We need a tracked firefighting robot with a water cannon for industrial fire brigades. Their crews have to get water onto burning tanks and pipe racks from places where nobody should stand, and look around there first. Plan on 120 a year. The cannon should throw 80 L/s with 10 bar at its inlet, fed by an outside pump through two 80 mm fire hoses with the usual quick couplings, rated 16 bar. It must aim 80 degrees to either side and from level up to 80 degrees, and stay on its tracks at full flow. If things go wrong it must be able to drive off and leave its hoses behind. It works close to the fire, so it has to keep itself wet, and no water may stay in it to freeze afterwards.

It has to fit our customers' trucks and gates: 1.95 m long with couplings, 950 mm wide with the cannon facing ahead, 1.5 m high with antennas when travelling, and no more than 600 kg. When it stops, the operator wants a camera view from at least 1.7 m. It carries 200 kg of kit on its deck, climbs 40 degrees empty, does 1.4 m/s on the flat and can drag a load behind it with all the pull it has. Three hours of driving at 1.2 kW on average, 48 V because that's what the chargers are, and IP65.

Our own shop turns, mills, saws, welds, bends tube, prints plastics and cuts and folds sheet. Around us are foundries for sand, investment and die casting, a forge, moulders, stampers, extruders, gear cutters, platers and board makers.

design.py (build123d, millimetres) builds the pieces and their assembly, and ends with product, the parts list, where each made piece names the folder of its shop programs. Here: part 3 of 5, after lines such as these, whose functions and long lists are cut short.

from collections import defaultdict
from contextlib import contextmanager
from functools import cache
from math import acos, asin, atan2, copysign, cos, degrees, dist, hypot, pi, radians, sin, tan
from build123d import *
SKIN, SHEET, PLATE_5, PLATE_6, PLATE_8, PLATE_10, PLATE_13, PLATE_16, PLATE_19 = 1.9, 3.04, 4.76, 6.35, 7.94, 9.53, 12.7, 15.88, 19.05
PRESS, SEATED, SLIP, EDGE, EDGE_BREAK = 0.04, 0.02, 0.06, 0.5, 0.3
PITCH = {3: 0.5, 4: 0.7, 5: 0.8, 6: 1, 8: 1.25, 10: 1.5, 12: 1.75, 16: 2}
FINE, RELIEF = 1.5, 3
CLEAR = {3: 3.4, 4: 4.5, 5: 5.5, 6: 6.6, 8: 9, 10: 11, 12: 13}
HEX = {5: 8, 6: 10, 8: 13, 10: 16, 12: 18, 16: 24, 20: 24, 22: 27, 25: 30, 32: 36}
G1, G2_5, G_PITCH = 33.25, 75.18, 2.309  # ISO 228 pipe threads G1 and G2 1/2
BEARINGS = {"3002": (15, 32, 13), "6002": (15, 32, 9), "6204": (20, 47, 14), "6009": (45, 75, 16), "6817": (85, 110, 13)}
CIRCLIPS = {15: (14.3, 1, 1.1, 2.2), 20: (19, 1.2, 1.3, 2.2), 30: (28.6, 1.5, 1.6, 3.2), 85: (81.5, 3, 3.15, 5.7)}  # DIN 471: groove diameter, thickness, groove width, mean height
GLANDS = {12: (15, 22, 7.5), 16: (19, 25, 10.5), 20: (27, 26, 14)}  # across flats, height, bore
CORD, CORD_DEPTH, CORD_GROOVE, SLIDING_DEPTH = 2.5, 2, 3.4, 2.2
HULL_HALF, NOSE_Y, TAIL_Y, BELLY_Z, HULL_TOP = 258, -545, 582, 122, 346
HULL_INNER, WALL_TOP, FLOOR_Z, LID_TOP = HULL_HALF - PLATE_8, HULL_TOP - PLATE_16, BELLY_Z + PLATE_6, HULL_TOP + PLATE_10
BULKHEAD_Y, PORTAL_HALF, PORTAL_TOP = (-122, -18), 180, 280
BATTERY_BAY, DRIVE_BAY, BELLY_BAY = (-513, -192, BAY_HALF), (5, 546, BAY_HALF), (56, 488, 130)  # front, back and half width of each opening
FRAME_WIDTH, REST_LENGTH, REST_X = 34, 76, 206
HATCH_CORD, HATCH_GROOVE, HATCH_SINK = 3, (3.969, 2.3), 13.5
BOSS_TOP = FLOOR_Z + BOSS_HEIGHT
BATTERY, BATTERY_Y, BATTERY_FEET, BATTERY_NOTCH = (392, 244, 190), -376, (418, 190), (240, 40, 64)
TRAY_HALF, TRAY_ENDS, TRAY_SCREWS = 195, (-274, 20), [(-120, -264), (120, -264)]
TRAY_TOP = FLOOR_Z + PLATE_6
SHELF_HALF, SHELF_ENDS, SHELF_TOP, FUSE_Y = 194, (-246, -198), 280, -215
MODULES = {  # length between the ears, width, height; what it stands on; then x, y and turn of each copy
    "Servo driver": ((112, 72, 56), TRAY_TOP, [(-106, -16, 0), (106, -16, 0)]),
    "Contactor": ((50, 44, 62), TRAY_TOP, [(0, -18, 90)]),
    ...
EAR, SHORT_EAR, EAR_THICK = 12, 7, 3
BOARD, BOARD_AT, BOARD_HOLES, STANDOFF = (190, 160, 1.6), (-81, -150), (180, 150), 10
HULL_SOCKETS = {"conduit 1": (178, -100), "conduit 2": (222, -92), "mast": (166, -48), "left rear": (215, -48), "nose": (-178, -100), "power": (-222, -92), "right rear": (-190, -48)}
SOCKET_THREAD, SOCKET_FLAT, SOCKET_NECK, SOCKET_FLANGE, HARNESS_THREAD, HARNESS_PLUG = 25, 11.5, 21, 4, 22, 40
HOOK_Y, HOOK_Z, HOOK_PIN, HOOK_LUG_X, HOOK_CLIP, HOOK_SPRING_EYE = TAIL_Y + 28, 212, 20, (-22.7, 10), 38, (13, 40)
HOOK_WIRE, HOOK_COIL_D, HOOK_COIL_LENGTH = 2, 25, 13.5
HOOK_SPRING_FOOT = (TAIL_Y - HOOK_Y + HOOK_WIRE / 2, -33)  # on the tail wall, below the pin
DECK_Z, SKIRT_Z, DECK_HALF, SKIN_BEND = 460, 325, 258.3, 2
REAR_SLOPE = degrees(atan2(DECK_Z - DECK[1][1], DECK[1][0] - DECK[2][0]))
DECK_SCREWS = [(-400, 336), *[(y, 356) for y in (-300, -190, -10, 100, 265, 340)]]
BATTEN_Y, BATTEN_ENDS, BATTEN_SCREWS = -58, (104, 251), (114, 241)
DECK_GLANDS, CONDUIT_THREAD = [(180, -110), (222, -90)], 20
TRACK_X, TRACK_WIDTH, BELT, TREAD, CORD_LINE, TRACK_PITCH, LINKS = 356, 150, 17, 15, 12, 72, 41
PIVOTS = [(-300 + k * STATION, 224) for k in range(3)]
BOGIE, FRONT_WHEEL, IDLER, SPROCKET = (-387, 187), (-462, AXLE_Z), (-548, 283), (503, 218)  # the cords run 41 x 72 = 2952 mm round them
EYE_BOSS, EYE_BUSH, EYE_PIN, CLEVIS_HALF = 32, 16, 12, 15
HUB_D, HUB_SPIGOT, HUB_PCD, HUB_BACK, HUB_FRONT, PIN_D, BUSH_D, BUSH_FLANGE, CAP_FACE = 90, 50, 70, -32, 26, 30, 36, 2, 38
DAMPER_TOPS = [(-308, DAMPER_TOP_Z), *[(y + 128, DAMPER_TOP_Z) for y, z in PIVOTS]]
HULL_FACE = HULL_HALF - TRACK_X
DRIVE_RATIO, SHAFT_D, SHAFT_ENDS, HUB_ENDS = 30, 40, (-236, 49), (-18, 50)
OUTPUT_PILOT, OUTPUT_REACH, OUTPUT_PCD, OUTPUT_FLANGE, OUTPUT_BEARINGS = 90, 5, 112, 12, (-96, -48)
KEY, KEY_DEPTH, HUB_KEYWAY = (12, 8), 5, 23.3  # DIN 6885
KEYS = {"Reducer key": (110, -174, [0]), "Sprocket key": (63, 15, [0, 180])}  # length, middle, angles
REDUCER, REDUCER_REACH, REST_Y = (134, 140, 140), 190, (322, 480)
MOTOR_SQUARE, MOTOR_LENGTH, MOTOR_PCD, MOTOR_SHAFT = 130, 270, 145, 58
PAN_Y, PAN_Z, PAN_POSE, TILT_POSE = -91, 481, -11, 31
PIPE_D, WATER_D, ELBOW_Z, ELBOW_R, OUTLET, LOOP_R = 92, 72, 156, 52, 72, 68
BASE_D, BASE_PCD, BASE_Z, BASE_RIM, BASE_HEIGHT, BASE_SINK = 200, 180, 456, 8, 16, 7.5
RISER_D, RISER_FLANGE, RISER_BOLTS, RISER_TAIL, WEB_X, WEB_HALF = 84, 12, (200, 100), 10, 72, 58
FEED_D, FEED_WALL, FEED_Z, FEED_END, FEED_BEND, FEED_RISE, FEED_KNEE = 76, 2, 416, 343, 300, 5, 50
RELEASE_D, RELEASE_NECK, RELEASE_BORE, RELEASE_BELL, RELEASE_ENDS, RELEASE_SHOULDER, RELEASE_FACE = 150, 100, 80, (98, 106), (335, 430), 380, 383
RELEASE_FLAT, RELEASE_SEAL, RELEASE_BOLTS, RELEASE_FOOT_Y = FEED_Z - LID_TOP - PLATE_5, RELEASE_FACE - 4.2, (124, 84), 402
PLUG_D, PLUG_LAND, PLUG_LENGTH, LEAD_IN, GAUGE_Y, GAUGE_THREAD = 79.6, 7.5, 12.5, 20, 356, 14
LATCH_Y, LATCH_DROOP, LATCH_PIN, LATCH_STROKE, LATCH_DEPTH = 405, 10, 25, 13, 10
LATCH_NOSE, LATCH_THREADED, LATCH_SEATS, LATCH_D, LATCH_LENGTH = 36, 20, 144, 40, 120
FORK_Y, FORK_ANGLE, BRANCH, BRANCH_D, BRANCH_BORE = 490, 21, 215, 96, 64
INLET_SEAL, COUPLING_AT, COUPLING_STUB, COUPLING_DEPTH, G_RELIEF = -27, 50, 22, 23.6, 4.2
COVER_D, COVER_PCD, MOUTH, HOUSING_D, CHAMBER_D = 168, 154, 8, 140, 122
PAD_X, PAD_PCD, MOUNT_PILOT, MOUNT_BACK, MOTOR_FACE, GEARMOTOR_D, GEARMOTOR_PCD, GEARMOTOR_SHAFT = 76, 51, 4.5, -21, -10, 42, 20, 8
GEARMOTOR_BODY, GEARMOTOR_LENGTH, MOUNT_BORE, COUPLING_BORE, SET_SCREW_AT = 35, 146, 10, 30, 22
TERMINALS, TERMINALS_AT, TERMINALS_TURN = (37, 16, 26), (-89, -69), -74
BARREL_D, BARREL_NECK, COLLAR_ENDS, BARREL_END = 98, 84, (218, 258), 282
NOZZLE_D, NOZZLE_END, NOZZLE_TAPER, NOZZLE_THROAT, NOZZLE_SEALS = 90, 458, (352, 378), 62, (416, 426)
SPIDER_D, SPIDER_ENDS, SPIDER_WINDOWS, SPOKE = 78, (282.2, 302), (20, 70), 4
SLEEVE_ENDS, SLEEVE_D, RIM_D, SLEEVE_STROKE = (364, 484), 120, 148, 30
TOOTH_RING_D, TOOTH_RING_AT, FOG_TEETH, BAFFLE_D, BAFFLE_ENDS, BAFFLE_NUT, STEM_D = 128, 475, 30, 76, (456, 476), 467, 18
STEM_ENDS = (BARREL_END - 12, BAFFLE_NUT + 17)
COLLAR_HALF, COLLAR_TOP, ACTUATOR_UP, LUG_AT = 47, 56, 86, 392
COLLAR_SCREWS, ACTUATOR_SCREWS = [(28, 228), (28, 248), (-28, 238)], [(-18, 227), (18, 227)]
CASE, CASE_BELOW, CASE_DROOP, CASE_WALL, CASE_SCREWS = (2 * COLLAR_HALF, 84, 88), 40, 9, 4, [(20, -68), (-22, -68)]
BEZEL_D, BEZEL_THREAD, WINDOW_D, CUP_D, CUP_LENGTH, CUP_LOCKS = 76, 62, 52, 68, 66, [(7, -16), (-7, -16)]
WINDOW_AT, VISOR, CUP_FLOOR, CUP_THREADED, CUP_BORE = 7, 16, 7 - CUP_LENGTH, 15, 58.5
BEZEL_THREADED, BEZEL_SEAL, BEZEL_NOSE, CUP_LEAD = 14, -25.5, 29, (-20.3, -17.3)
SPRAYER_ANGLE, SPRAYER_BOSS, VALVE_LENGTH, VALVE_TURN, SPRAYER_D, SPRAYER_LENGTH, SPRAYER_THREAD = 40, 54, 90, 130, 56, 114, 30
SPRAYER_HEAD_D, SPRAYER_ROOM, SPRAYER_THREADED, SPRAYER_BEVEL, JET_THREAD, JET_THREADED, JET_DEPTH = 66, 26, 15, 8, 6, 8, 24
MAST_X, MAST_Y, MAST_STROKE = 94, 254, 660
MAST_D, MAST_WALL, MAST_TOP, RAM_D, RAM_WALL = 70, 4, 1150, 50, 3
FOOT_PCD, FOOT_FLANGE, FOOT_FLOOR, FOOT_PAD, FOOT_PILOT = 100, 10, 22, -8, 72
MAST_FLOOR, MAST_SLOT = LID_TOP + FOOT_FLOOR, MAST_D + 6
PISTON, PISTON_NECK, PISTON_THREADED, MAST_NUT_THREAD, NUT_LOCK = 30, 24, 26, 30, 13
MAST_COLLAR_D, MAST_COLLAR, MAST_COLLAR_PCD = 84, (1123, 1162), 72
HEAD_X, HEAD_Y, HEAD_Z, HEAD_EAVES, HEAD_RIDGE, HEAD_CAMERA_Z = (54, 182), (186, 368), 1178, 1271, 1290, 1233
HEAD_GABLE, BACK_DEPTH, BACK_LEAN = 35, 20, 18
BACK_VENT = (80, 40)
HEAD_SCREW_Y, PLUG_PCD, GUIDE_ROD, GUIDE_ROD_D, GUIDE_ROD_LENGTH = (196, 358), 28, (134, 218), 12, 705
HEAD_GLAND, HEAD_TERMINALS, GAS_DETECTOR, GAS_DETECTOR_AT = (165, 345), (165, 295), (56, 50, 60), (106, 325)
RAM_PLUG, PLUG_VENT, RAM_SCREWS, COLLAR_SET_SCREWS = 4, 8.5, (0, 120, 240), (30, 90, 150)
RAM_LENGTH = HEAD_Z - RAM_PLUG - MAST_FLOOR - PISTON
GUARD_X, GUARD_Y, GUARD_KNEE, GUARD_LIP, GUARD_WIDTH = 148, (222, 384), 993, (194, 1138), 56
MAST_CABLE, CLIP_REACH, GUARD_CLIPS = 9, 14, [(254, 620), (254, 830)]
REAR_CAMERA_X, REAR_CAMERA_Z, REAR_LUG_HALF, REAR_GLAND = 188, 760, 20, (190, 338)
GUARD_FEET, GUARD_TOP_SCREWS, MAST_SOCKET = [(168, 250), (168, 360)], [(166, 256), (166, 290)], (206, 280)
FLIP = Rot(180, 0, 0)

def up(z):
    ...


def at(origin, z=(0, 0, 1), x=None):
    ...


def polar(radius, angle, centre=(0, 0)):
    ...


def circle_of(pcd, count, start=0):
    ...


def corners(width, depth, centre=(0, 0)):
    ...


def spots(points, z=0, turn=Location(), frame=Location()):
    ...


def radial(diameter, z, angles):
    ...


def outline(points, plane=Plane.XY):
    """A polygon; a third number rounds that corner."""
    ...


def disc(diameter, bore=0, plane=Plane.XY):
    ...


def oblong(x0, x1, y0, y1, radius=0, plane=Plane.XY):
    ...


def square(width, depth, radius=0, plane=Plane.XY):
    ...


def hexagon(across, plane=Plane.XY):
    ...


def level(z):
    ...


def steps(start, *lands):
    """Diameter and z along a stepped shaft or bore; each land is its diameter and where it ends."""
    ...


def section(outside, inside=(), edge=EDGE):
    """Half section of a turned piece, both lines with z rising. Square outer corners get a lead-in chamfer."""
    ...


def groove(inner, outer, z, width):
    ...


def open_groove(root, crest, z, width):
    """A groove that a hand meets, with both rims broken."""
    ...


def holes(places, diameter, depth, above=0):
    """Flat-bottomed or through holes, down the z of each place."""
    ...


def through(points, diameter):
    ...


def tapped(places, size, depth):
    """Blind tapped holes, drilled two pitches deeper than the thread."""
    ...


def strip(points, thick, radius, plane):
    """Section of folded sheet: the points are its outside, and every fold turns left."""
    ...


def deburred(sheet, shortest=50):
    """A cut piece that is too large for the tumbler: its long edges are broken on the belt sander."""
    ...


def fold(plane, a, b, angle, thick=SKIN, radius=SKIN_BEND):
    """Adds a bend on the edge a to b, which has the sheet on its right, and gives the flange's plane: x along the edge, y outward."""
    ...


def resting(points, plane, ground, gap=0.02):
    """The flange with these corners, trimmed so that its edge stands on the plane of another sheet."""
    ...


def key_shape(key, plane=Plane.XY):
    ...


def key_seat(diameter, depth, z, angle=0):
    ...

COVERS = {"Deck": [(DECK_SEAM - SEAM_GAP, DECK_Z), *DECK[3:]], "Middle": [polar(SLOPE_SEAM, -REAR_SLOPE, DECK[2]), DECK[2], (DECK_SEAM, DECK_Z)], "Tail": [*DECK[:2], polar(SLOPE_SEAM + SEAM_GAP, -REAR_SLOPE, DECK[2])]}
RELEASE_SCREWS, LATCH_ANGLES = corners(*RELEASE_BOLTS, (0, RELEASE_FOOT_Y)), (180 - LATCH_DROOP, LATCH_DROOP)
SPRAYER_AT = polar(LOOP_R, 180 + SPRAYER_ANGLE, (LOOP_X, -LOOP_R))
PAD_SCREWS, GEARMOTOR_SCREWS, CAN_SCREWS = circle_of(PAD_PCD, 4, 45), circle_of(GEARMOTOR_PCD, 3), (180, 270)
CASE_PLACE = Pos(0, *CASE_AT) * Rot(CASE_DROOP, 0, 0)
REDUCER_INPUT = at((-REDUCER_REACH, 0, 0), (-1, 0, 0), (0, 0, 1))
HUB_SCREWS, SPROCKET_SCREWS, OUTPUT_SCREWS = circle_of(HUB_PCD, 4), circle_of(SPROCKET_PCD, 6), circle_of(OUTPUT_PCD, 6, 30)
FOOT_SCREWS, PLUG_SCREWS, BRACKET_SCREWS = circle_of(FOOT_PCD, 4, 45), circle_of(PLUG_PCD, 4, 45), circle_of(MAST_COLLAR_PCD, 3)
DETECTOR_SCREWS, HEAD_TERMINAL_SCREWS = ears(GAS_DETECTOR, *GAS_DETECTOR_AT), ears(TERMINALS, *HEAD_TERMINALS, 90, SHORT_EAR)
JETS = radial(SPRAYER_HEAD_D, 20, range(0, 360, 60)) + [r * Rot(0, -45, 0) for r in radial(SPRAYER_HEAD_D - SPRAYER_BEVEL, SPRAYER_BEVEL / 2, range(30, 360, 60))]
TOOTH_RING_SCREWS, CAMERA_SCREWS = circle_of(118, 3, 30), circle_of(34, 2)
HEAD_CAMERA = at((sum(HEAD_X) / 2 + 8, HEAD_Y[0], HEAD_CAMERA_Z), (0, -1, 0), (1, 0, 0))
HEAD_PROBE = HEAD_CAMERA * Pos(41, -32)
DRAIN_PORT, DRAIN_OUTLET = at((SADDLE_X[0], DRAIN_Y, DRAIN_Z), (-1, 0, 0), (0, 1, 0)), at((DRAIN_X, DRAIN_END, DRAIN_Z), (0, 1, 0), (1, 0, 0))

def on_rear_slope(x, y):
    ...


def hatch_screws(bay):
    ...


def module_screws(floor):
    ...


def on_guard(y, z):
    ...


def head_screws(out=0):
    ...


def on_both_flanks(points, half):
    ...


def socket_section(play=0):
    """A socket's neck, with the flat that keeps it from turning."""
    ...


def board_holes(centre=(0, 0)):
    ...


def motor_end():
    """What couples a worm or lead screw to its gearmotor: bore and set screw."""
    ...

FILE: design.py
def make_nozzle_body():
    back, shoulder = COLLAR_ENDS[1], BARREL_END + CORD_DEPTH
    with BuildPart() as p:
        revolve(section(steps(back, (102, BARREL_END + 6), (NOZZLE_D + 4, SLEEVE_ENDS[0]), (NOZZLE_D - 0.15, NOZZLE_END)),
                        steps(back, (BARREL_NECK, shoulder), (SPIDER_D + 0.15, SPIDER_ENDS[1]), (SPIDER_WINDOWS[1], NOZZLE_TAPER[0]))
                        + [(NOZZLE_THROAT, NOZZLE_TAPER[1]), (NOZZLE_THROAT, NOZZLE_END - 6), (NOZZLE_THROAT + 12, NOZZLE_END)]), Axis.Z)
        groove(BARREL_NECK - 1, BARREL_NECK + 1, shoulder - 4, 4)
        for z in NOZZLE_SEALS:
            groove(NOZZLE_D - 2 * SLIDING_DEPTH, NOZZLE_D + 1, z - CORD_GROOVE / 2, CORD_GROOVE)
    return p.part


def spider_windows():
    with BuildSketch() as sketch:
        Circle(SPIDER_WINDOWS[1] / 2)
        Circle(SPIDER_WINDOWS[0] / 2, mode=Mode.SUBTRACT)
        with PolarLocations(SPIDER_D / 4, 3):
            Rectangle(SPIDER_D / 2, SPOKE, mode=Mode.SUBTRACT)
        fillet(sketch.vertices(), 4.5)
    return sketch.sketch


def spider_blank():
    with BuildPart() as p:
        revolve(section(steps(SPIDER_ENDS[0], (SPIDER_D, SPIDER_ENDS[1])), steps(SPIDER_ENDS[0], (12.1, SPIDER_ENDS[1]))), Axis.Z)
    return p.part


def make_spider():
    with BuildPart() as p:
        add(spider_blank())
        extrude(spider_windows(), SPIDER_ENDS[1], dir=(0, 0, 1), mode=Mode.SUBTRACT)
    return p.part


def make_baffle_stem():
    with BuildPart() as p:
        revolve(section(steps(STEM_ENDS[0], (12, SPIDER_ENDS[1]), (STEM_D, BAFFLE_ENDS[0]), (12, STEM_ENDS[1]))), Axis.Z)
    return p.part


def make_baffle():
    back, front = BAFFLE_ENDS
    with BuildPart() as p:
        revolve(section([(STEM_D + 2, back), (BAFFLE_D, back + 12), (BAFFLE_D, front - 2), (BAFFLE_D - 4, front)], steps(back, (12.1, BAFFLE_NUT), (30, front))), Axis.Z)
    return p.part


def lug_screws():
    return [at((x, ACTUATOR_UP + 10, LUG_AT + PLATE_13 / 2), (0, 1, 0)) for x in (-10, 10)]


def make_nozzle_sleeve():
    back, front = SLEEVE_ENDS
    with BuildPart() as p:
        revolve(section([(SLEEVE_D - 14, back), (SLEEVE_D, back + 10), (SLEEVE_D, front - 44), (SLEEVE_D + 8, front - 30), (RIM_D, front - 20), (RIM_D, front - 3), (RIM_D - 6, front)],
                        steps(back, (NOZZLE_D, NOZZLE_END + 10)) + [(108, TOOTH_RING_AT)] + steps(TOOTH_RING_AT, (TOOTH_RING_D, front)), edge=1), Axis.Z)
        tapped([s * up(SLEEVE_D / 2 - ACTUATOR_UP - 10) for s in lug_screws()], 4, 10.5)
        tapped(spots(TOOTH_RING_SCREWS, TOOTH_RING_AT), 3, 8)
    return p.part


def make_tooth_ring():
    step = 360 / FOG_TEETH
    with BuildPart() as p:
        extrude(disc(TOOTH_RING_D - 0.4), PLATE_5)
        extrude(outline([polar(r, (k + a) * step) for k in range(FOG_TEETH) for r, a in ((58, -0.28), (48, -0.05), (48, 0.2), (58, 0.28))]), PLATE_5, mode=Mode.SUBTRACT)
        through(TOOTH_RING_SCREWS, CLEAR[3])
    return p.part


def make_sleeve_lug():
    with BuildPart() as p:
        extrude(oblong(-17, 17, 40, ACTUATOR_UP + 10, 2, level(LUG_AT)), PLATE_13)
        holes([up(LUG_AT + PLATE_13)], SLEEVE_D, PLATE_13)
        holes([Pos(0, ACTUATOR_UP, LUG_AT + PLATE_13)], CLEAR[8], PLATE_13)
        holes(lug_screws(), CLEAR[4], 40)
    return p.part


def make_nozzle_actuator():
    with BuildPart() as p:
        extrude(oblong(-26, 26, COLLAR_TOP, COLLAR_TOP + 5, plane=level(COLLAR_ENDS[0])), 40)
        for z, length, half in ((236, 27, 24), (263, 1, 23), (264, 12, 24)):  # gear case, seam and cover
            extrude(oblong(-half, half, COLLAR_TOP + 3, 102 + half, half - 8, level(z)), length)
        with Locations([Pos(x, 113, 277) for x in (-12, 12)]):
            Cylinder(3, 3)
        extrude(disc(34, plane=Plane(Pos(0, ACTUATOR_UP, 276))), 84)
        extrude(disc(26, plane=Plane(Pos(0, ACTUATOR_UP, 360))), 22)
        holes([Pos(0, ACTUATOR_UP, 382)], 14.1, 52)
        holes([Pos(0, ACTUATOR_UP, 324 + SLEEVE_STROKE)], 20.2, 4 + SLEEVE_STROKE)
        holes([at((x, COLLAR_TOP + 5, z), (0, 1, 0)) for x, z in ACTUATOR_SCREWS], CLEAR[5], 5)
    return p.part


def make_nozzle_actuator_rod():
    with BuildPart() as p:
        revolve(section(steps(320, (20, 324), (14, LUG_AT), (8, LUG_AT + 23))), Axis.Z)
    return p.part


def make_camera_collar():
    with BuildPart() as p:
        extrude(oblong(-COLLAR_HALF, COLLAR_HALF, -COLLAR_TOP, COLLAR_TOP, 22, level(COLLAR_ENDS[0])), COLLAR_ENDS[1] - COLLAR_ENDS[0])
        holes([up(COLLAR_ENDS[1])], BARREL_NECK + 0.2, 50)
        tapped(on_both_flanks(COLLAR_SCREWS, COLLAR_HALF) + [at((x, COLLAR_TOP, z), (0, 1, 0)) for x, z in ACTUATOR_SCREWS], 5, 8.5)
    return p.part


def make_camera_plate():
    on_case = lambda y, z: tuple((CASE_PLACE * Pos(0, y, z)).position)[1:]
    with BuildPart() as p:
        extrude(outline([(38, COLLAR_ENDS[0], 6), (38, COLLAR_ENDS[1], 6), (-40, COLLAR_ENDS[1]), on_case(CASE[1] - CASE_BELOW, -48), (*on_case(-CASE_BELOW, -48), 3), (*on_case(-CASE_BELOW, -CASE[2]), 3), on_case(24, -CASE[2]), (-40, COLLAR_ENDS[0])]), SHEET / 2, both=True)
        through(COLLAR_SCREWS + [on_case(*s) for s in CASE_SCREWS], CLEAR[5])
    return p.part

def visor():
    with BuildSketch() as sketch:
        SlotArc(Edge.make_circle(BEZEL_D / 2 + 3.5, start_angle=40, end_angle=140), 4)
    return sketch.sketch


def case_section():
    return oblong(-COLLAR_HALF, COLLAR_HALF, -CASE_BELOW, CASE[1] - CASE_BELOW, 3)


def make_camera_case():
    with BuildPart() as p:
        extrude(case_section(), -CASE[2])
        extrude(visor(), VISOR)
        through([(0, 0)], BEZEL_THREAD + 0.4)
        holes([up(-CASE_WALL)], CUP_D + 4, CASE[2])
        tapped(on_both_flanks(CASE_SCREWS, COLLAR_HALF), 5, 8.5)
        holes(on_both_flanks(CUP_LOCKS, COLLAR_HALF), 6, COLLAR_HALF - CUP_D / 2)
    return p.part


def make_camera_bezel():
    with BuildPart() as p:
        revolve(section(steps(-BEZEL_NOSE, (CUP_BORE - 0.3, -BEZEL_THREADED), (BEZEL_THREAD, 0), (BEZEL_D, 10)) + [(BEZEL_D - 6, 13)], steps(-BEZEL_NOSE, (WINDOW_D + 0.2, WINDOW_AT), (44, WINDOW_AT + 2)) + [(54, 13)]), Axis.Z)
        groove(CUP_BORE - 3.2, BEZEL_THREAD, BEZEL_SEAL - 1.35, 2.7)
        groove(BEZEL_THREAD - 2.4, BEZEL_THREAD + 1, -3, 3)
    return p.part


def make_camera_cup():  # the O-ring passes the thread untouched, and a cone of 18 deg leads it into its bore (ISO 3601-2)
    inside = steps(-CUP_LENGTH, (12, CUP_FLOOR - 1), (12, CUP_FLOOR), (CUP_BORE, CUP_LEAD[0])) + steps(CUP_LEAD[1], (BEZEL_THREAD - FINE, -CUP_THREADED), (BEZEL_THREAD, 0))
    with BuildPart() as p:
        revolve(section(steps(-CUP_LENGTH, (CUP_D, 0)), inside), Axis.Z)
        through(CAMERA_SCREWS, CLEAR[3])
    return p.part


def make_camera_window():
    with BuildPart() as p:
        extrude(disc(WINDOW_D), -6)
    return p.part


def make_camera_module():
    with BuildPart() as p:
        revolve(section(steps(0, (46, 50), (18, 58)), steps(0, (14, 6), (0, 58))), Axis.Z)
        with Locations(up(51)), PolarLocations(16, 10):
            Cylinder(2.5, 6)
        with Locations(up(50)), PolarLocations(19.5, 2, 90):  # the heads of the lamp ring's screws
            Cylinder(2.2, 4)
        holes(spots(CAMERA_SCREWS, turn=FLIP), 3, 8)
    return p.part


def make_curtain_valve():
    side = Plane.YZ.shift_origin((0, 0, 48))
    with BuildPart() as p:
        extrude(hexagon(40), 22)
        extrude(hexagon(40, level(VALVE_LENGTH)), -22)
        revolve(section([(G1, -12), (G1, 20), (40, 22), (46, 34), (46, 52), (39, 68), (39, 70)], edge=0), Axis.Z)
        loft([disc(34, plane=side.offset(6)), disc(56, plane=side.offset(28))])
        for start, thick, across in ((28, 8, 58), (36, 1, 56), (37, 7, 58)):  # flange, diaphragm and bonnet
            extrude(square(across, across, 12, side.offset(start)), thick)
        for x, y in corners(40, 40):
            extrude(hexagon(10, Plane(side.location * Pos(x, y, 44))), 4)
        extrude(disc(30, plane=side.offset(44)), 14)
        extrude(disc(14, plane=side.offset(58)), 40)
        extrude(disc(12, plane=side.offset(98)), 9)
        holes([up(VALVE_LENGTH)], 24, 110)
        holes([up(VALVE_LENGTH)], G1, 18)
    return p.part


def make_valve_coil():
    side = Plane.YZ.shift_origin((0, 0, 48)).offset(58)
    with BuildPart() as p:
        extrude(square(44, 52, 16, side), 42)
        fillet(p.faces().sort_by(Axis.X)[-1].edges(), 5)
        extrude(disc(18, plane=Plane(Pos(72, 0, 26))), -34)
        extrude(disc(14.2, plane=side), 42, mode=Mode.SUBTRACT)
    return p.part


def make_sprayer_body():
    with BuildPart() as p:
        revolve(section(steps(-15, (G1, 0), (48, 30), (62, 34), (SPRAYER_D, 98)) + [(40, 108)] + steps(108, (40, SPRAYER_LENGTH), (SPRAYER_THREAD, SPRAYER_LENGTH + 11)), steps(-15, (22, SPRAYER_LENGTH + 11))), Axis.Z)
        groove(G1 - 3.4, G1 + 1, -G_RELIEF, G_RELIEF)
        groove(SPRAYER_THREAD - 2.4, SPRAYER_THREAD + 1, SPRAYER_LENGTH, 3)
        for z in (42, 50, 58):
            open_groove(SPRAYER_D - 2, SPRAYER_D, z, 3)
    return p.part


def make_sprayer_head():
    with BuildPart() as p:
        revolve(section([(SPRAYER_HEAD_D - 2 * SPRAYER_BEVEL, 0), (SPRAYER_HEAD_D, SPRAYER_BEVEL), (SPRAYER_HEAD_D, 27), (60, 30)], steps(0, (SPRAYER_THREAD, SPRAYER_THREADED), (SPRAYER_THREAD - FINE, SPRAYER_ROOM), (0, 30))), Axis.Z)
        holes(JETS, JET_THREAD - PITCH[JET_THREAD], JET_DEPTH)
        holes(JETS, JET_THREAD, JET_THREADED, above=1)
    return p.part


def make_spray_nozzle():
    with BuildPart() as p:
        extrude(hexagon(8), 4)
        revolve(section(steps(-6, (JET_THREAD, 0), (7, 6))), Axis.Z)
        through([(0, 0)], 2)
        holes([FLIP], 4, 3, above=6)
    return p.part


# ---------------------------------------------------------------- mast

def make_mast_foot():
    seat = FOOT_PAD + MOUNT_PILOT + BEARINGS["6002"][2]
    with BuildPart() as p:
        revolve(section(steps(FOOT_PAD, (FOOT_PILOT, 0), (116, FOOT_FLANGE), (82, FOOT_FLOOR + 30)), steps(FOOT_PAD, (BEARINGS["6002"][1], seat), (28, FOOT_FLOOR), (MAST_D + 0.2, FOOT_FLOOR + 30))), Axis.Z)
        through(FOOT_SCREWS, CLEAR[6])
        tapped(spots(PAD_SCREWS, FOOT_PAD, FLIP), 4, 11)
    return p.part


def make_mast_tube():
    with BuildPart() as p:
        extrude(disc(MAST_D, MAST_D - 2 * MAST_WALL), MAST_TOP - MAST_FLOOR)
    return p.part


def make_mast_ram():
    with BuildPart() as p:
        extrude(disc(RAM_D, RAM_D - 2 * RAM_WALL), RAM_LENGTH)
        holes(radial(RAM_D, PISTON_NECK / 2, RAM_SCREWS), CLEAR[4], 5)
    return p.part


def make_mast_piston():
    with BuildPart() as p:
        revolve(section(steps(0, (MAST_D - 2 * MAST_WALL - 0.5, PISTON), (RAM_D - 2 * RAM_WALL - 0.3, PISTON + PISTON_NECK)), steps(0, (MAST_NUT_THREAD, PISTON_THREADED), (MAST_NUT_THREAD - FINE, PISTON_THREADED + RELIEF), (18, PISTON + PISTON_NECK))), Axis.Z)
        holes(radial(RAM_D, PISTON + PISTON_NECK / 2, RAM_SCREWS), 4, 18)
        holes(radial(MAST_D, NUT_LOCK, [0]), 8, 22)
    return p.part


def make_lead_screw():
    with BuildPart() as p:
        revolve(section(steps(-1, (15, MOUNT_PILOT + BEARINGS["6002"][2]), (18.5, 29), (16, MAST_STROKE + 80))), Axis.Z)
        groove(CIRCLIPS[15][0], 16, MOUNT_PILOT - CIRCLIPS[15][2], CIRCLIPS[15][2])
        motor_end()
    return p.part


def make_lead_nut():
    with BuildPart() as p:
        revolve(section(steps(0, (MAST_NUT_THREAD, 22)), steps(0, (16.1, 22))), Axis.Z)
    return p.part


def make_mast_bush():
    stop = MAST_FLOOR + PISTON + PISTON_NECK / 2 + 3.8 + MAST_STROKE - MAST_TOP
    with BuildPart() as p:
        revolve(section(steps(stop, (MAST_D - 2 * MAST_WALL - 0.3, 0), (MAST_D - 1, 2)), steps(stop, (RAM_D + 0.4, 2))), Axis.Z)
    return p.part


def make_mast_collar():
    low, high = (z - MAST_TOP for z in MAST_COLLAR)
    with BuildPart() as p:
        revolve(section(steps(low, (MAST_COLLAR_D, high)), steps(low, (MAST_D + 0.2, 2), (RAM_D + 2, high - 5), (RAM_D + 8, high))), Axis.Z)
        holes(radial(MAST_COLLAR_D, low / 2, COLLAR_SET_SCREWS), 6, 9)
        tapped(spots(BRACKET_SCREWS, high), 4, 6.5)
    return p.part


def make_mast_bracket():
    with BuildPart() as p:
        extrude(oblong(MAST_X - 42, 180, 204, 304, 14), PLATE_5)
        through([(MAST_X, MAST_Y)], RAM_D + 3)
        through([polar(MAST_COLLAR_PCD / 2, a, (MAST_X, MAST_Y)) for a in (0, 120, 240)], CLEAR[4])
        through([GUIDE_ROD], GUIDE_ROD_D + 0.6)
        through(GUARD_TOP_SCREWS, 5)
    return p.part


def make_ram_plug():
    with BuildPart() as p:
        revolve(section(steps(-20, (RAM_D - 2 * RAM_WALL - 0.3, -RAM_PLUG), (RAM_D, 0)), steps(-20, (PLUG_VENT, 0))), Axis.Z)
        through(PLUG_SCREWS, 5)
    return p.part


def make_guide_rod():
    with BuildPart() as p:
        extrude(disc(GUIDE_ROD_D), -GUIDE_ROD_LENGTH)
        tapped([Location()], 5, 13)
    return p.part


def make_cable_guard(edges_broken=True):
    wall, bend, (front, back) = Plane.YZ.offset(GUARD_X), SKIN + SKIN_BEND, GUARD_Y
    foot = lambda y: tuple((on_rear_slope(0, y) * up(bend)).position)[1:]
    top, toe, heel = MAST_COLLAR[1] - bend, foot(front + SKIN), foot(back)
    with BuildPart() as p:
        extrude(outline([toe, heel, (heel[0], top), (front + 10, top), (GUARD_LIP[0] + 2.6, GUARD_LIP[1]), (toe[0], GUARD_KNEE)], wall), SKIN)
        for a, b, angle, width in ((heel, toe, 90, 28), ((front + 12, top), (310, top), 90, 26), ((heel[0], top), (heel[0], DECK_Z), -90, 30)):
            plane = fold(wall, a, b, angle)
            flange = extrude(outline([(0, 0), (dist(a, b), 0), (dist(a, b), width, 4), (0, width, 4)], plane), SKIN, mode=Mode.PRIVATE)
            rim = flange.edges().filter_by(plane).filter_by(lambda edge: plane.to_local_coords(edge.center()).Y > 1)
            add(flange.chamfer(EDGE_BREAK, None, rim) if edges_broken and angle > 0 else flange)
        holes([on_rear_slope(*f) * up(SKIN) for f in GUARD_FEET] + spots(GUARD_TOP_SCREWS, MAST_COLLAR[1]), 6, SKIN)
        holes([on_guard(*c) for c in GUARD_CLIPS], 6.4, SKIN)
    return deburred(p.part, shortest=35) if edges_broken else p.part


def make_guard_front():
    with BuildPart() as p:
        extrude(strip([(GUARD_Y[0] + 2.5, DECK_Z), (GUARD_Y[0] + 2.5, GUARD_KNEE), (GUARD_LIP[0] + 2.5, GUARD_LIP[1])], SKIN, SKIN_BEND, Plane.YZ.offset(GUARD_X)), GUARD_WIDTH)
    return p.part


def make_camera_lug():  # behind the guard, where the rear camera looks out over inlets and hoses
    root, half = GUARD_X + SKIN - REAR_CAMERA_X, REAR_LUG_HALF
    with BuildPart() as p:
        extrude(outline([(root, -2 * half), (half, -half, 12), (half, half, 12), (root, 2 * half)]), -SKIN)
        through([(0, 0)], 22.4)
    return p.part


def make_head_base():
    with BuildPart() as p:
        extrude(oblong(*HEAD_X, HEAD_Y[0] + SKIN + 0.5, HEAD_Y[1] - SKIN - 0.5, 4), PLATE_10)
        through([polar(PLUG_PCD / 2, a, (MAST_X, MAST_Y)) for a in range(45, 360, 90)] + [GUIDE_ROD], CLEAR[5])
        through(DETECTOR_SCREWS, 4)
        through(HEAD_TERMINAL_SCREWS, 3)
        through([HEAD_GLAND], 16)
        tapped([up(-HEAD_Z) * s for s in head_screws()], 4, 10)
    return p.part


def make_head_hood():
    width, half = HEAD_X[1] - HEAD_X[0], (HEAD_Y[1] - HEAD_Y[0]) / 2
    pitch, inset = degrees(atan2(HEAD_RIDGE - HEAD_EAVES, half)), (HEAD_RIDGE - HEAD_EAVES) * tan(radians(HEAD_GABLE))
    setback = lambda angle: (SKIN + SKIN_BEND) * tan(radians(angle / 2))
    wall, roof = HEAD_EAVES - HEAD_Z - setback(90 - pitch), hypot(half, HEAD_RIDGE - HEAD_EAVES) - setback(90 - pitch) - setback(2 * pitch)
    face = Plane((HEAD_X[0], HEAD_Y[0] + SKIN, HEAD_Z), (1, 0, 0), (0, -1, 0))
    with BuildPart() as p:
        for length, taper, angle in ((wall, 0, 90 - pitch), (roof, inset, 2 * pitch), (roof, -inset, 90 - pitch), (wall, 0, 0)):
            extrude(outline([(0, 0), (width, 0), (width - taper, length), (taper, length)], face), SKIN)
            if angle:
                face = fold(face, (taper, length), (width - taper, length), -angle)
                width -= 2 * taper
        holes([HEAD_CAMERA], BEZEL_THREAD + 0.4, SKIN)
        holes([HEAD_PROBE], 12.4, SKIN)
        extrude(square(*BACK_VENT, 6, Plane(at((sum(HEAD_X) / 2, HEAD_Y[1], HEAD_CAMERA_Z), (0, 1, 0), (1, 0, 0)))), 2 * SKIN, both=True, mode=Mode.SUBTRACT)
    return p.part


def make_head_back():  # a faceted cowl over the hood's rear vent, open below
    inset = BACK_DEPTH * tan(radians(BACK_LEAN)) + SKIN + SKIN_BEND
    half, top = (HEAD_X[1] - HEAD_X[0]) / 2 - inset, HEAD_EAVES - HEAD_Z - inset - 3
    with BuildPart() as p:
        extrude(oblong(-half, half, 0, top, plane=level(BACK_DEPTH - SKIN)), SKIN)
        for a, b in (((-half, 0), (-half, top)), ((-half, top), (half, top)), ((half, top), (half, 0))):
            flank, reach = fold(level(BACK_DEPTH - SKIN), a, b, BACK_LEAN - 90), 2 * BACK_DEPTH
            first, last = (reach * sin(radians(BACK_LEAN)) * (y == top) for x, y in (a, b))
            extrude(resting([(0, 0), (dist(a, b), 0), (dist(a, b) + last, reach), (-first, reach)], flank, Plane.XY), SKIN)
    return p.part


def make_head_cheek():
    half, gable = (HEAD_Y[1] - HEAD_Y[0]) / 2, (HEAD_RIDGE - HEAD_EAVES) / cos(radians(HEAD_GABLE)) - 2
    eaves = HEAD_EAVES + 0.7
    with BuildPart() as p:
        extrude(oblong(-half, half, HEAD_Z, eaves), SKIN)
        extrude(outline([(0, 0), (2 * half, 0), (half, gable)], fold(Plane.XY, (-half, eaves), (half, eaves), -HEAD_GABLE)), SKIN)
        through([(y - sum(HEAD_Y) / 2, HEAD_Z + PLATE_10 / 2) for y in HEAD_SCREW_Y], CLEAR[4])
        with Locations((0, HEAD_CAMERA_Z - 5)), GridLocations(8.5, 8.5, 17, 8):
            Hole(2)
    return p.part


# ---------------------------------------------------------------- bought electrical parts

def make_battery():
    with BuildPart() as p:
        extrude(square(*BATTERY[:2], 8), BATTERY[2])
        extrude(square(BATTERY_FEET[0] + 22, BATTERY_FEET[1] + 30, 6), 4)
        through(corners(*BATTERY_FEET), 7.5)
        with Locations((0, BATTERY[1] / 2, BATTERY[2])):
            Box(*BATTERY_NOTCH, align=(Align.CENTER, Align.MAX, Align.MAX), mode=Mode.SUBTRACT)
    return p.part


def make_module(size, ear=EAR, screw=4):
    with BuildPart() as p:
        extrude(square(*size[:2], 3), size[2])
        extrude(square(size[0] + 2 * ear, max(size[1] - 8, 10), 3), EAR_THICK)
        through(circle_of(size[0] + ear, 2), CLEAR[screw])
    return p.part


def make_fitting(thread, depth, head, hollow=()):
    """A part that stands in a panel on its threaded neck."""
    with BuildPart() as p:
        revolve(section(steps(-depth, (thread, 0)) + head, [(0, -depth), *hollow] if hollow else ()), Axis.Z)
    return p.part


def make_headlamp():
    return make_fitting(32, 26, [(42, 0), (42, 3), (38, 5)], [(0, 1), (31, 1), (31, 5)])


def make_lamp_lens():
    with BuildPart() as p:
        extrude(disc(30.8, plane=level(1)), 5)
        fillet(p.edges().sort_by(Axis.Z)[-1], 3)
    return p.part


def make_beacon():
    with BuildPart() as p:
        revolve(section(steps(-12, (22, 0), (54, 40)), edge=0), Axis.Z)
        fillet(p.edges().filter_by(GeomType.CIRCLE).sort_by(Axis.Z)[-1], 22)
    return p.part


def make_antenna(length):
    upright = up(12) * Rot(REAR_SLOPE, 0, 0)
    with BuildPart() as whip:
        revolve(section(steps(0, (14, 96), (11, 156), (5, 436), (11, 490), (3.5, length - 10), (6, length))), Axis.Z)
    with BuildPart() as p:
        revolve(section(steps(-12, (16, 0), (22, 20))), Axis.Z)
        add(upright * whip.part)
    return p.part


def make_bulkhead_socket():  # it goes in from behind with its leads on, and only its nut turns
    with BuildPart() as p:
        revolve(section(steps(-SOCKET_FLANGE, (32, 0), (HARNESS_THREAD, SOCKET_NECK + 11))), Axis.Z)
        extrude(socket_section(), SOCKET_NECK)
    return p.part


def make_harness_plug():
    with BuildPart() as p:
        revolve(section(steps(0, (28, 16)) + [(24, 16), (18, HARNESS_PLUG)], steps(0, (HARNESS_THREAD, 13), (0, HARNESS_PLUG))), Axis.Z)
    return p.part


def make_standoff():
    with BuildPart() as p:
        extrude(hexagon(5.5), STANDOFF)
        extrude(disc(3), -4.5)
        holes([up(STANDOFF)], 3, 8)
    return p.part


def make_hook_pin():
    with BuildPart() as p:
        revolve(section(steps(HOOK_LUG_X[0] - 5, (28, HOOK_LUG_X[0]), (HOOK_PIN, HOOK_CLIP + 5))), Axis.Z)
        groove(CIRCLIPS[HOOK_PIN][0], HOOK_PIN + 1, HOOK_CLIP, CIRCLIPS[HOOK_PIN][2])
    return p.part


def make_hook_spring():
    radius, low = HOOK_COIL_D / 2, HOOK_CLIP - 0.5 - HOOK_COIL_LENGTH
    with BuildPart() as p:
        extrude(disc(HOOK_COIL_D + HOOK_WIRE + 0.5, HOOK_COIL_D - HOOK_WIRE - 0.5, level(low)), HOOK_COIL_LENGTH)
        for (x, y), z, hand, beyond in ((HOOK_SPRING_EYE, low + 1.5, 1, HOOK_WIRE), (HOOK_SPRING_FOOT, HOOK_CLIP - 2, -1, 0)):  # tangent legs: opening the hook winds the coils up
            wrap = acos(radius / hypot(x, y))
            leg = Rot(0, 0, degrees(atan2(y, x) + hand * wrap)) * at((radius, 0, z), (0, -hand, 0))
            extrude(disc(HOOK_WIRE, plane=Plane(leg)), radius * tan(wrap) + beyond)
        extrude(disc(HOOK_WIRE - 0.1, plane=Plane(Pos(*HOOK_SPRING_EYE, low + 1.5))), -22)
    return p.part


# ---------------------------------------------------------------- standard parts

def make_cap_screw(size, length):
    head, key = {3: (5.5, 2.5), 4: (7, 3), 5: (8.5, 4), 6: (10, 5), 8: (13, 6), 10: (16, 8)}[size]
    with BuildPart() as p:
        revolve(section(steps(-length, (size, 0), (head, size)), edge=0), Axis.Z)
        extrude(hexagon(key, level(size)), -0.55 * size, mode=Mode.SUBTRACT)
    return p.part


def make_button_screw(size, length):
    head, key = {4: (7.6, 2.5), 5: (9.5, 3), 6: (10.5, 4), 8: (14, 5)}[size]
    with BuildPart() as p:
        revolve(section(steps(-length, (size, 0), (head, 0.1 * size)) + [(0.8 * head, 0.36 * size), (0.45 * head, 0.55 * size)], edge=0), Axis.Z)
        extrude(hexagon(key, level(0.55 * size)), -0.35 * size, mode=Mode.SUBTRACT)
    return p.part


def make_countersunk_screw(size, length):
    with BuildPart() as p:
        revolve(section([(size, -length), (size, -0.62 * size), (2.24 * size, 0)], edge=0), Axis.Z)
        extrude(hexagon(0.625 * size), -0.44 * size, mode=Mode.SUBTRACT)
    return p.part


def make_bolt(size, length):
    with BuildPart() as p:
        extrude(hexagon(HEX[size]), {10: 6.4, 16: 10}[size])
        extrude(disc(size), -length)
    return p.part


def make_shoulder_screw():  # ISO 7379, 12 f9 x 30, M10
    with BuildPart() as p:
        revolve(section(steps(-2 * CLEVIS_HALF - 16, (10, -2 * CLEVIS_HALF), (EYE_PIN - 0.04, 0), (18, 9))), Axis.Z)
        extrude(hexagon(6, level(9)), -4.9, mode=Mode.SUBTRACT)
    return p.part


def make_stud(size, length):
    with BuildPart() as p:
        extrude(disc(size), -length)
    return p.part


def make_dowel(size, length):
    with BuildPart() as p:
        revolve(section(steps(0, (size, length))), Axis.Z)
    return p.part


def make_set_screw(size, length):
    with BuildPart() as p:
        revolve(section(steps(-length, (size, 0))), Axis.Z)
        extrude(hexagon(size / 2), -size / 2, mode=Mode.SUBTRACT)
    return p.part


def make_nut(size, height):
    with BuildPart() as p:
        extrude(hexagon(HEX[size]), height)
        Hole(size / 2)
    return p.part


def make_cap_nut():  # DIN 1587 M12
    with BuildPart() as p:
        extrude(hexagon(HEX[12]), 9.6)
        revolve(outline([(0, 9), (8.55, 9), (8.55, 24, 8.5), (0, 24)], Plane.XZ), Axis.Z)
        holes([FLIP], 12, 14.4)
    return p.part


def make_shaft_nut():  # DIN 981 KM2
    with BuildPart() as p:
        revolve(section([(20, 0), (25, 1.4), (25, 5)], steps(0, (15, 5)), edge=0), Axis.Z)
        with PolarLocations(12.5, 4):
            Box(4, 4, 12, mode=Mode.SUBTRACT)
    return p.part


def make_clinch_nut():
    with BuildPart() as p:
        revolve(section(steps(-0.9, (6.4, 0), (8.7, 2)), steps(-0.9, (5, 2)), edge=0), Axis.Z)
    return p.part


def make_gland(thread):
    across, height, bore = GLANDS[thread]
    with BuildPart() as p:
        revolve(section(steps(-8, (thread, 5.5), (across * 1.1, height - 5)) + [(thread, height)], edge=0), Axis.Z)
        extrude(hexagon(across), 3.5)
        Hole(bore / 2)
    return p.part


def make_cable_clip():
    eye = Plane(at((CLIP_REACH, 0, MAST_CABLE / 2 + 1.2), (0, 1, 0)))
    with BuildPart() as p:
        extrude(oblong(-6, CLIP_REACH, -6, 6, 1), 2)
        through([(0, 0)], CLEAR[5])
        extrude(disc(MAST_CABLE + 2, plane=eye), 6, both=True)
        extrude(disc(MAST_CABLE, plane=eye), 6, both=True, mode=Mode.SUBTRACT)
    return p.part


def make_ring(bore, outside, width):
    with BuildPart() as p:
        extrude(disc(outside, bore), width)
    return p.part


def make_inner_ring(number):
    bore, outside, width = BEARINGS[number]
    return make_ring(bore, bore + 0.32 * (outside - bore), width)


def make_outer_ring(number):
    bore, outside, width = BEARINGS[number]
    return make_ring(bore + 0.32 * (outside - bore) + 0.1, outside, width)


def make_circlip(size):
    root, thick, width, height = CIRCLIPS[size]
    with BuildPart() as p:
        extrude(disc(root + 2 * height, root), thick)
        extrude(oblong(0, size, -1, 1), thick, mode=Mode.SUBTRACT)
    return p.part


def make_bore_circlip():
    with BuildPart() as p:
        extrude(disc(78, 67), 2.5)
        extrude(oblong(0, 40, -6, 6), 2.5, mode=Mode.SUBTRACT)
    return p.part


def make_o_ring(bore, cord=CORD):
    with BuildPart() as p:
        Torus((bore + cord) / 2, cord / 2)
    return p.part


def make_pivot_bush():
    with BuildPart() as p:
        revolve(section(steps(-20, (BUSH_D, 0), (44, BUSH_FLANGE)), steps(-20, (PIN_D, BUSH_FLANGE))), Axis.Z)
    return p.part


def make_key(key):
    with BuildPart() as p:
        extrude(key_shape(key), key[1])
    return p.part


# ---------------------------------------------------------------- where each copy goes, in the order of assembly

PLACES, BODIES = defaultdict(list), defaultdict(list)
ORDER, JOINS, JOINTS, LIMITS, LOOPS, COUPLES, SPRINGS, DRIVES = ([] for _ in range(8))
BENCHES, PINS, AXLES, ON_TRACK = [ORDER], {}, {}, defaultdict(list)
HERE, ABOVE, BELOW = Location(), (0, 0, 1), (0, 0, -1)
SIDES = {"right": -1, "left": 1}
PAN = Pos(0, PAN_Y, PAN_Z) * Rot(0, 0, PAN_POSE)
BARREL = PAN * Pos(0, -2 * LOOP_R, ELBOW_Z) * Rot(90 - TILT_POSE, 0, 0)
TILT = BARREL * at((-ELBOW_Z, 0, 0), (1, 0, 0), (0, 0, -1))
JUNCTION = TILT * Pos(*TERMINALS_AT, MOUTH) * Rot(0, 0, TERMINALS_TURN)
VALVE = PAN * Pos(*SPRAYER_AT, ELBOW_Z + SPRAYER_BOSS) * Rot(0, 0, VALVE_TURN)
RELEASE = at((0, 0, FEED_Z), (0, 1, 0), (1, 0, 0))
LATCHES = {hand: RELEASE * place for hand, place in zip(SIDES, radial(LATCH_SEATS, LATCH_Y, LATCH_ANGLES))}
GAUGE = RELEASE * radial(RELEASE_NECK, GAUGE_Y, [LATCH_DROOP])[0]
FORK = Pos(0, FORK_Y, FEED_Z)
MAST = Pos(MAST_X, MAST_Y)
MAST_PAD = MAST * up(LID_TOP + FOOT_PAD)


def point(place, x=0, y=0, z=0):
    return [round(v, 3) for v in (place * Pos(x, y, z)).position]


def heading(place, way=ABOVE):
    return [round(v, 6) for v in (place * Pos(*way)).position - place.position]


def flank(side, yz=(0, 0), x=TRACK_X, facing=1):
    """A place beside the hull, with its y up and its z across the robot."""
    return at((side * x, *yz), (facing, 0, 0), (0, facing, 0))


def copy(piece, place, body):
    PLACES[piece].append(place)
    BODIES[body].append(f"{piece}-{len(PLACES[piece])}")
    return BODIES[body][-1]


def step(names, place=HERE, way=ABOVE, travel=50, path=None, **words):
    move = {"path": [heading(place, leg) for leg in path]} if path else {"from": heading(place, way), "travel": travel}
    BENCHES[-1].append({"put": names, **move, **words})


def put(piece, place, body="hull", way=ABOVE, travel=50, **joins):
    name = copy(piece, place, body)
    step([name], place, way, travel, joins.pop("path", None))
    for how, others in joins.items():
        JOINS.extend([name, other, how] for other in ([others] if isinstance(others, str) else others))
    return name


def put_all(piece, places, body="hull", travel=30):
    batches = defaultdict(list)
    for place in places:
        batches[tuple(heading(place))].append(copy(piece, place, body))
    for way, names in batches.items():
        step(names, HERE, way, travel)


def put_unit(parts, place, way=ABOVE, travel=50, **words):
    """The fixed and moving parts of one bought unit: piece and body of each."""
    names = [copy(piece, place, body) for piece, body in parts]
    step(names, place, way, travel, **words)
    return names


@contextmanager
def aside(group, place=HERE, way=ABOVE, travel=60, **words):
    BENCHES.append([])
    yield
    built = BENCHES.pop()
    BENCHES[-1].append({"group": group, "steps": built})
    step(["@" + group], place, way, travel, **words)


def joint(name, kind, on, place, way=ABOVE, **words):
    JOINTS.append({"name": name, "type": kind, "on": on, "moves": name, "at": point(place), "axis": heading(place, way), **words})
    return name


def bearing(number, place, inner, outer, shaft, housing, way=ABOVE, travel=50):
    """Both rings, each on its body, and pressed on the shaft or into the housing that is named."""
    # Rings and bushes take their grip from their makers' tolerances, and are drawn at nominal size
    rings = put_unit([(f"Bearing {number} inner ring", inner), (f"Bearing {number} outer ring", outer)], place, way, travel)
    JOINS.extend([ring, seat, "press"] for ring, seat in zip(rings, (shaft, housing)) if seat)


def fitting(piece, place, thread, body="hull"):
    name = put(piece, place, body, travel=40)
    put(PANEL_NUTS[thread], place * up(-SKIN) * FLIP, body, travel=26)
    return name


PANEL_NUTS = {12: "Thin nut M12x1.5", 16: "Thin nut M16x1.5", 20: "Panel nut M20", 22: "Panel nut M22"}


def build_tub():
    belly = put("Belly plate", HERE)
    for place in spots(corners(*BATTERY_FEET, (0, BATTERY_Y)), FLOOR_Z):
        put("Floor boss", place, weld=belly)
    put("Belly frame", up(FLOOR_Z), weld=belly)
    for place in spots([(side * REST_X, y) for side in SIDES.values() for y in REST_Y], FLOOR_Z):
        put("Drive rest", place, weld=belly)
    bulkheads = [put("Bulkhead", at((0, y, 0), (0, -1, 0), (1, 0, 0)), way=(0, 1, 0), weld=belly) for y in BULKHEAD_Y]
    walls = [put("Side plate", flank(side, x=HULL_HALF - PLATE_8 / 2), way=(0, 0, side), weld=[belly, *bulkheads]) for side in SIDES.values()]
    doublers = [put("Bogie doubler", flank(side, x=HULL_INNER - PLATE_16 / 2), way=(0, 1, 0), weld=[belly, wall]) for side, wall in zip(SIDES.values(), walls)]
    put("Top plate", up(WALL_TOP), weld=[belly, *walls, *doublers, *bulkheads])
    for side, wall, doubler in zip(SIDES.values(), walls, doublers):
        PINS[side, BOGIE] = put("Bogie pin", flank(side, BOGIE, facing=side), weld=[wall, doubler])
        for centre in PIVOTS:
            PINS[side, centre] = put("Pivot pin", flank(side, centre, facing=side), weld=wall)
        for top in DAMPER_TOPS:
            put("Rail post", at((side * TRACK_X, *top), (0, -side, 0), (side, 0, 0)), way=(1, 0, 0), weld=wall)
    for x in HOOK_LUG_X:
        put("Hook lug", flank(1, (HOOK_Y, HOOK_Z), x), way=(1, 0, 0), weld=belly)


def build_hook():
    place = flank(1, (HOOK_Y, HOOK_Z), 0)
    body = joint("tow hook", "hinge", "hull", place, BELOW, range=[0, 90])
    hook = put("Tow hook", place, body, (1, 0, 0), 80)
    pin = put("Hook pin", place, way=BELOW, travel=80)
    spring = put("Hook spring", place)
    put("Circlip 20", place * up(HOOK_CLIP), snap=pin)
    SPRINGS.append({"copy": spring, "from": ["hull", point(place, *HOOK_SPRING_FOOT, HOOK_CLIP - 2)], "to": [body, point(place, *HOOK_SPRING_EYE, 4)]})
    LIMITS.extend({"joint": body, "at": angle, "between": [hook, "Belly plate-1"]} for angle in (0, 90))


def build_sockets():
    """Their leads are crimped on the bench and end in keyed plugs. They go into the empty tub through the drive bay, and the leads are laid forward to the battery bay."""
    for x, y in HULL_SOCKETS.values():
        put("Bulkhead socket", Pos(x, y, WALL_TOP), path=[(0, 0, -100), (-x / 2, 0, 0), (0, 200, 0), (0, 0, 150)])
        put("Panel nut M25", Pos(x, y, HULL_TOP), travel=26)

def build_drive(hand, side):
    out, case = flank(side, SPROCKET, facing=side), flank(side, SPROCKET, HULL_INNER - REDUCER[0] / 2)
    motor = case * REDUCER_INPUT
    shaft_body = joint(f"{hand} sprocket", "hinge", "hull", flank(side, SPROCKET))
    rotor_body = joint(f"{hand} drive rotor", "hinge", "hull", motor)
    with aside(f"{hand} drive", path=[(-side * 32, 0, 0), (0, -32, 0), (0, 0, 230)]):
        reducer = [copy("Reducer case", case, "hull"), copy("Reducer output", flank(side, SPROCKET, HULL_INNER - REDUCER[0] / 2, side), shaft_body), copy("Reducer input", motor, rotor_body)]
        step(reducer)
        servo = [copy("Drive motor", motor * Rot(0, 0, 90 * side), "hull"), copy("Drive rotor", motor, rotor_body)]  # its plugs face the belly hatch
        step(servo, motor)
        put_all("Cap screw M8x25", spots(circle_of(MOTOR_PCD, 4, 45), 12, frame=motor))
    with aside(f"{hand} output", out, travel=150):
        housing = put("Output housing", out)
        with aside(f"{hand} output shaft", out, BELOW, 170):
            shaft = put("Output shaft", out, shaft_body)
            for z, way in zip(OUTPUT_BEARINGS, (BELOW, ABOVE)):
                bearing("6009", out * up(z), shaft_body, "hull", shaft, housing, way, 160)
        put("Bore circlip", out * up(OUTPUT_BEARINGS[0] - 2.7), way=BELOW, travel=150, snap=housing)
        put("Shaft seal", out * up(HUB_ENDS[0] - 10), travel=90, press=housing)
        for key, (length, z, angles) in KEYS.items():
            put_all(key, [out * key_seat(SHAFT_D, KEY_DEPTH, z, angle) for angle in angles], shaft_body)
    put_all("Cap screw M8x35", spots(OUTPUT_SCREWS, HULL_FACE + OUTPUT_FLANGE, frame=out), travel=40)
    with aside(f"{hand} sprocket", out, travel=80):
        put("Sprocket hub", out, shaft_body, press=shaft)
        put("Sprocket", flank(side, SPROCKET), shaft_body, (0, 0, side))
        put_all("Button screw M8x25", spots(SPROCKET_SCREWS, PLATE_16 / 2, frame=out), shaft_body)
    put("End plate", out * up(HUB_ENDS[1]), shaft_body)
    put("Bolt with thread lock M16x30", out * up(HUB_ENDS[1] + PLATE_6), shaft_body)
    COUPLES.append({"follows": rotor_body, "drive": shaft_body, "ratio": DRIVE_RATIO, "between": [reducer[2], reducer[1]], "unit": True})
    DRIVES.append({"joint": shaft_body, "by": servo, "rated": 275, "peak": 560, "speed": 600, "brake": True})


def close_bay(name, thick, bay, screw):
    with aside(f"{name.lower()} hatch"):
        plate = put(f"{name} hatch", up(HULL_TOP))
        if bay == DRIVE_BAY:
            put("Cradle", up(LID_TOP), weld=plate)
        put(f"{name} hatch seal", up(HULL_TOP + HATCH_GROOVE[1] / 2), way=BELOW)
    put_all(screw, spots(hatch_screws(bay), HULL_TOP + thick))


def fit_modules(floor):
    for name, (size, z, copies) in MODULES.items():
        if z == floor:
            put_all(name, [Pos(x, y, z) * Rot(0, 0, turn) for x, y, turn in copies])
    put_all("Cap screw with nylon patch M4x8", spots(module_screws(floor), floor + EAR_THICK))


def build_bays():
    """The battery lifts out through the front hatch, and the tray then draws forward and follows it. The tray's plugs go in while it lies under that opening."""
    with aside("belly hatch", way=BELOW):
        put("Belly hatch", up(FLOOR_Z) * Rot(0, 180, 0))
        put("Belly hatch seal", up(FLOOR_Z - HATCH_GROOVE[1] / 2))
        fit_modules(FLOOR_Z)
    put_all("Countersunk screw M6x16", spots(hatch_screws(BELLY_BAY), BELLY_Z, FLIP))
    with aside("tray", path=[(0, BATTERY_BAY[1] - TRAY_ENDS[1] - 0.5, 0), (0, 0, 250)]):
        put("Tray", up(FLOOR_Z))
        fit_modules(TRAY_TOP)
        put_all("Standoff", spots(board_holes(BOARD_AT), TRAY_TOP))
        put("Control board", Pos(*BOARD_AT, TRAY_TOP + STANDOFF))
        put_all("Cap screw M3x8", spots(board_holes(BOARD_AT), TRAY_TOP + STANDOFF + BOARD[2]))
    with aside("fuses", path=[(0, -20, 0), (0, 0, 250)]):
        put("Fuse shelf", HERE)
        fit_modules(SHELF_TOP)
    put_all("Cap screw M6x16", spots(TRAY_SCREWS, TRAY_TOP + PLATE_5))
    put("Battery", Pos(0, BATTERY_Y, BOSS_TOP), travel=230)
    put_all("Cap screw M6x16", spots(corners(*BATTERY_FEET, (0, BATTERY_Y)), BOSS_TOP + 4))
    close_bay("Battery", PLATE_6, BATTERY_BAY, "Cap screw M6x14")
    close_bay("Drive", PLATE_10, DRIVE_BAY, "Cap screw M6x16")
    put_all("Harness plug", spots(HULL_SOCKETS.values(), WALL_TOP + SOCKET_NECK))


def build_pipework():
    with aside("manifold"):
        foot = put("Riser foot", Pos(0, PAN_Y, HULL_TOP))
        webs = [put("Riser web", flank(side, (PAN_Y, 0), WEB_X), way=(0, 1, 0), weld=foot) for side in SIDES.values()]
        riser = put("Riser", HERE)
        put("Riser flange", Pos(0, PAN_Y, BASE_Z), weld=[riser, *webs])
        pipe = put("Feed pipe", HERE, way=(0, 1, 0), weld=riser)
        socket = put("Release socket", RELEASE, weld=pipe)
        sole = put("Socket foot", Pos(0, RELEASE_FOOT_Y, LID_TOP), way=BELOW, weld=socket)
        saddle = put("Drain saddle", HERE, way=(-1, 0, 0), weld=pipe)
        put("Drain pipe", HERE, way=(-1, 0, 0), weld=[saddle, sole])
        put("Drain valve", DRAIN_OUTLET)
        put("O-ring 79x3.5", RELEASE * up(RELEASE_SEAL), travel=60)
    put_all("Bolt M10x25", spots(corners(*RISER_BOLTS, (0, PAN_Y)), HULL_TOP + PLATE_10))
    put_all("Cap screw M8x16", spots(RELEASE_SCREWS, LID_TOP + PLATE_5))
    put("Pressure transmitter", GAUGE, travel=20)
    build_inlets()
    # Two pins share 11.3 kN of pressure and hose drag at 16 bar; their cones let them be drawn under that load with 2.2 kN each.
    for hand, place in LATCHES.items():
        body = joint(f"{hand} hose latch", "slide", "hull", place, range=[0, LATCH_STROKE])
        DRIVES.append({"joint": body, "by": put_unit([("Latch actuator", "hull"), ("Latch pin", body)], place, travel=37), "rated": 2500, "peak": 3500, "speed": 2})


def geared_motor(kind, number, pad, body, rotor, spin=0):
    """Couples the gearmotor on its mount to the worm or lead screw that lies on the bench."""
    turned = pad * Rot(0, 0, spin)
    shaft = BODIES[rotor][0]
    bearing(number, pad * up(MOUNT_PILOT), rotor, body, shaft, None, BELOW)
    if number == "3002":  # the worm thrusts 3.1 kN either way
        put("Shaft nut", turned * up(MOUNT_PILOT) * FLIP, rotor)
    else:
        put("Circlip 15", pad * up(MOUNT_PILOT - CIRCLIPS[15][1]), rotor, BELOW, snap=shaft)
    with aside(f"{rotor} motor", pad, BELOW):
        motor = [copy(kind, pad * up(MOTOR_FACE), body), copy(f"{kind} shaft", turned * up(MOTOR_FACE), rotor)]
        step(motor)
        put("Motor mount", pad, body)
        put_all("Cap screw M3x10", spots(GEARMOTOR_SCREWS, MOTOR_FACE + 5, frame=pad), body)
    put("Set screw M5x6", turned * radial(GEARMOTOR_SHAFT - 2 + 12, SET_SCREW_AT, [0])[0], rotor)
    return motor


def build_mast():
    lift = joint("mast", "slide", "hull", MAST * up(MAST_TOP), range=[0, MAST_STROKE])
    spindle = joint("mast screw", "hinge", "hull", MAST_PAD)
    with aside("mast", travel=200):
        foot = put("Mast foot", MAST * up(LID_TOP))
        put("Mast tube", MAST * up(MAST_FLOOR), weld=foot)
        with aside("mast ram", travel=820):
            ram = put("Mast ram", MAST * up(MAST_FLOOR + PISTON), lift)
            put("Ram plug", MAST * up(HEAD_Z), lift, weld=ram)
            piston = put("Mast piston", MAST * up(MAST_FLOOR), lift, BELOW)
            put_all("Button screw M4x12", [MAST * r for r in radial(RAM_D, MAST_FLOOR + PISTON + PISTON_NECK / 2, RAM_SCREWS)], lift)
            nut = put("Lead nut", MAST * up(MAST_FLOOR + 1), lift, BELOW)
            put("Set screw M8x12", MAST * radial(MAST_NUT_THREAD + 24, MAST_FLOOR + NUT_LOCK, [0])[0], lift)
        with aside("mast drive", way=BELOW, travel=760):
            screw = put("Lead screw", MAST_PAD, spindle)
            motor = geared_motor("Mast gearmotor", "6002", MAST_PAD, "hull", spindle)
        put_all("Cap screw M4x30", spots(PAD_SCREWS, MOUNT_BACK, FLIP, MAST_PAD))
        put("Mast bush", MAST * up(MAST_TOP), travel=110)
        collar = put("Mast collar", MAST * up(MAST_TOP), travel=70)
        put_all("Set screw M6x6", [MAST * r for r in radial(MAST_D + 12, (MAST_TOP + MAST_COLLAR[0]) / 2, COLLAR_SET_SCREWS)])
        put("Mast wiper", MAST * up(MAST_COLLAR[1] - 5), press=collar)
    put_all("Cap screw M6x16", spots(FOOT_SCREWS, LID_TOP + FOOT_FLANGE, frame=MAST))
    COUPLES.append({"follows": spindle, "drive": lift, "ratio": -360 / 4, "between": [screw, nut], "unit": True})
    DRIVES.append({"joint": lift, "by": motor, "rated": 800, "peak": 1200, "speed": 20})


@contextmanager
def cover(name, *path):
    with aside(f"{name.lower()} cover", path=path):
        sheet = put(f"{name} skin", HERE)
        for side in SIDES.values():
            put(f"{name} cheek", flank(side, x=DECK_HALF + SKIN / 2), way=(0, 0, side), weld=sheet)
        yield sheet
    back, *_, front = COVERS[name]
    put_all("Button screw with thread lock M5x8", on_both_flanks([s for s in DECK_SCREWS if front[0] < s[0] < back[0]], DECK_HALF + SKIN), travel=14)


def build_middle_cover():
    with cover("Middle", (0, 0, 150)):
        for side in SIDES.values():
            put("Deck batten", Pos(0, BATTEN_Y, DECK_Z - SKIN) * Rot(0, 0, 90 - 90 * side), way=BELOW, travel=150)
            put_all("Button screw with thread lock M5x8", spots([(side * x, BATTEN_Y) for x in BATTEN_SCREWS], DECK_Z))
        for place in spots(DECK_GLANDS, DECK_Z):
            fitting("Gland M20", place, CONDUIT_THREAD)
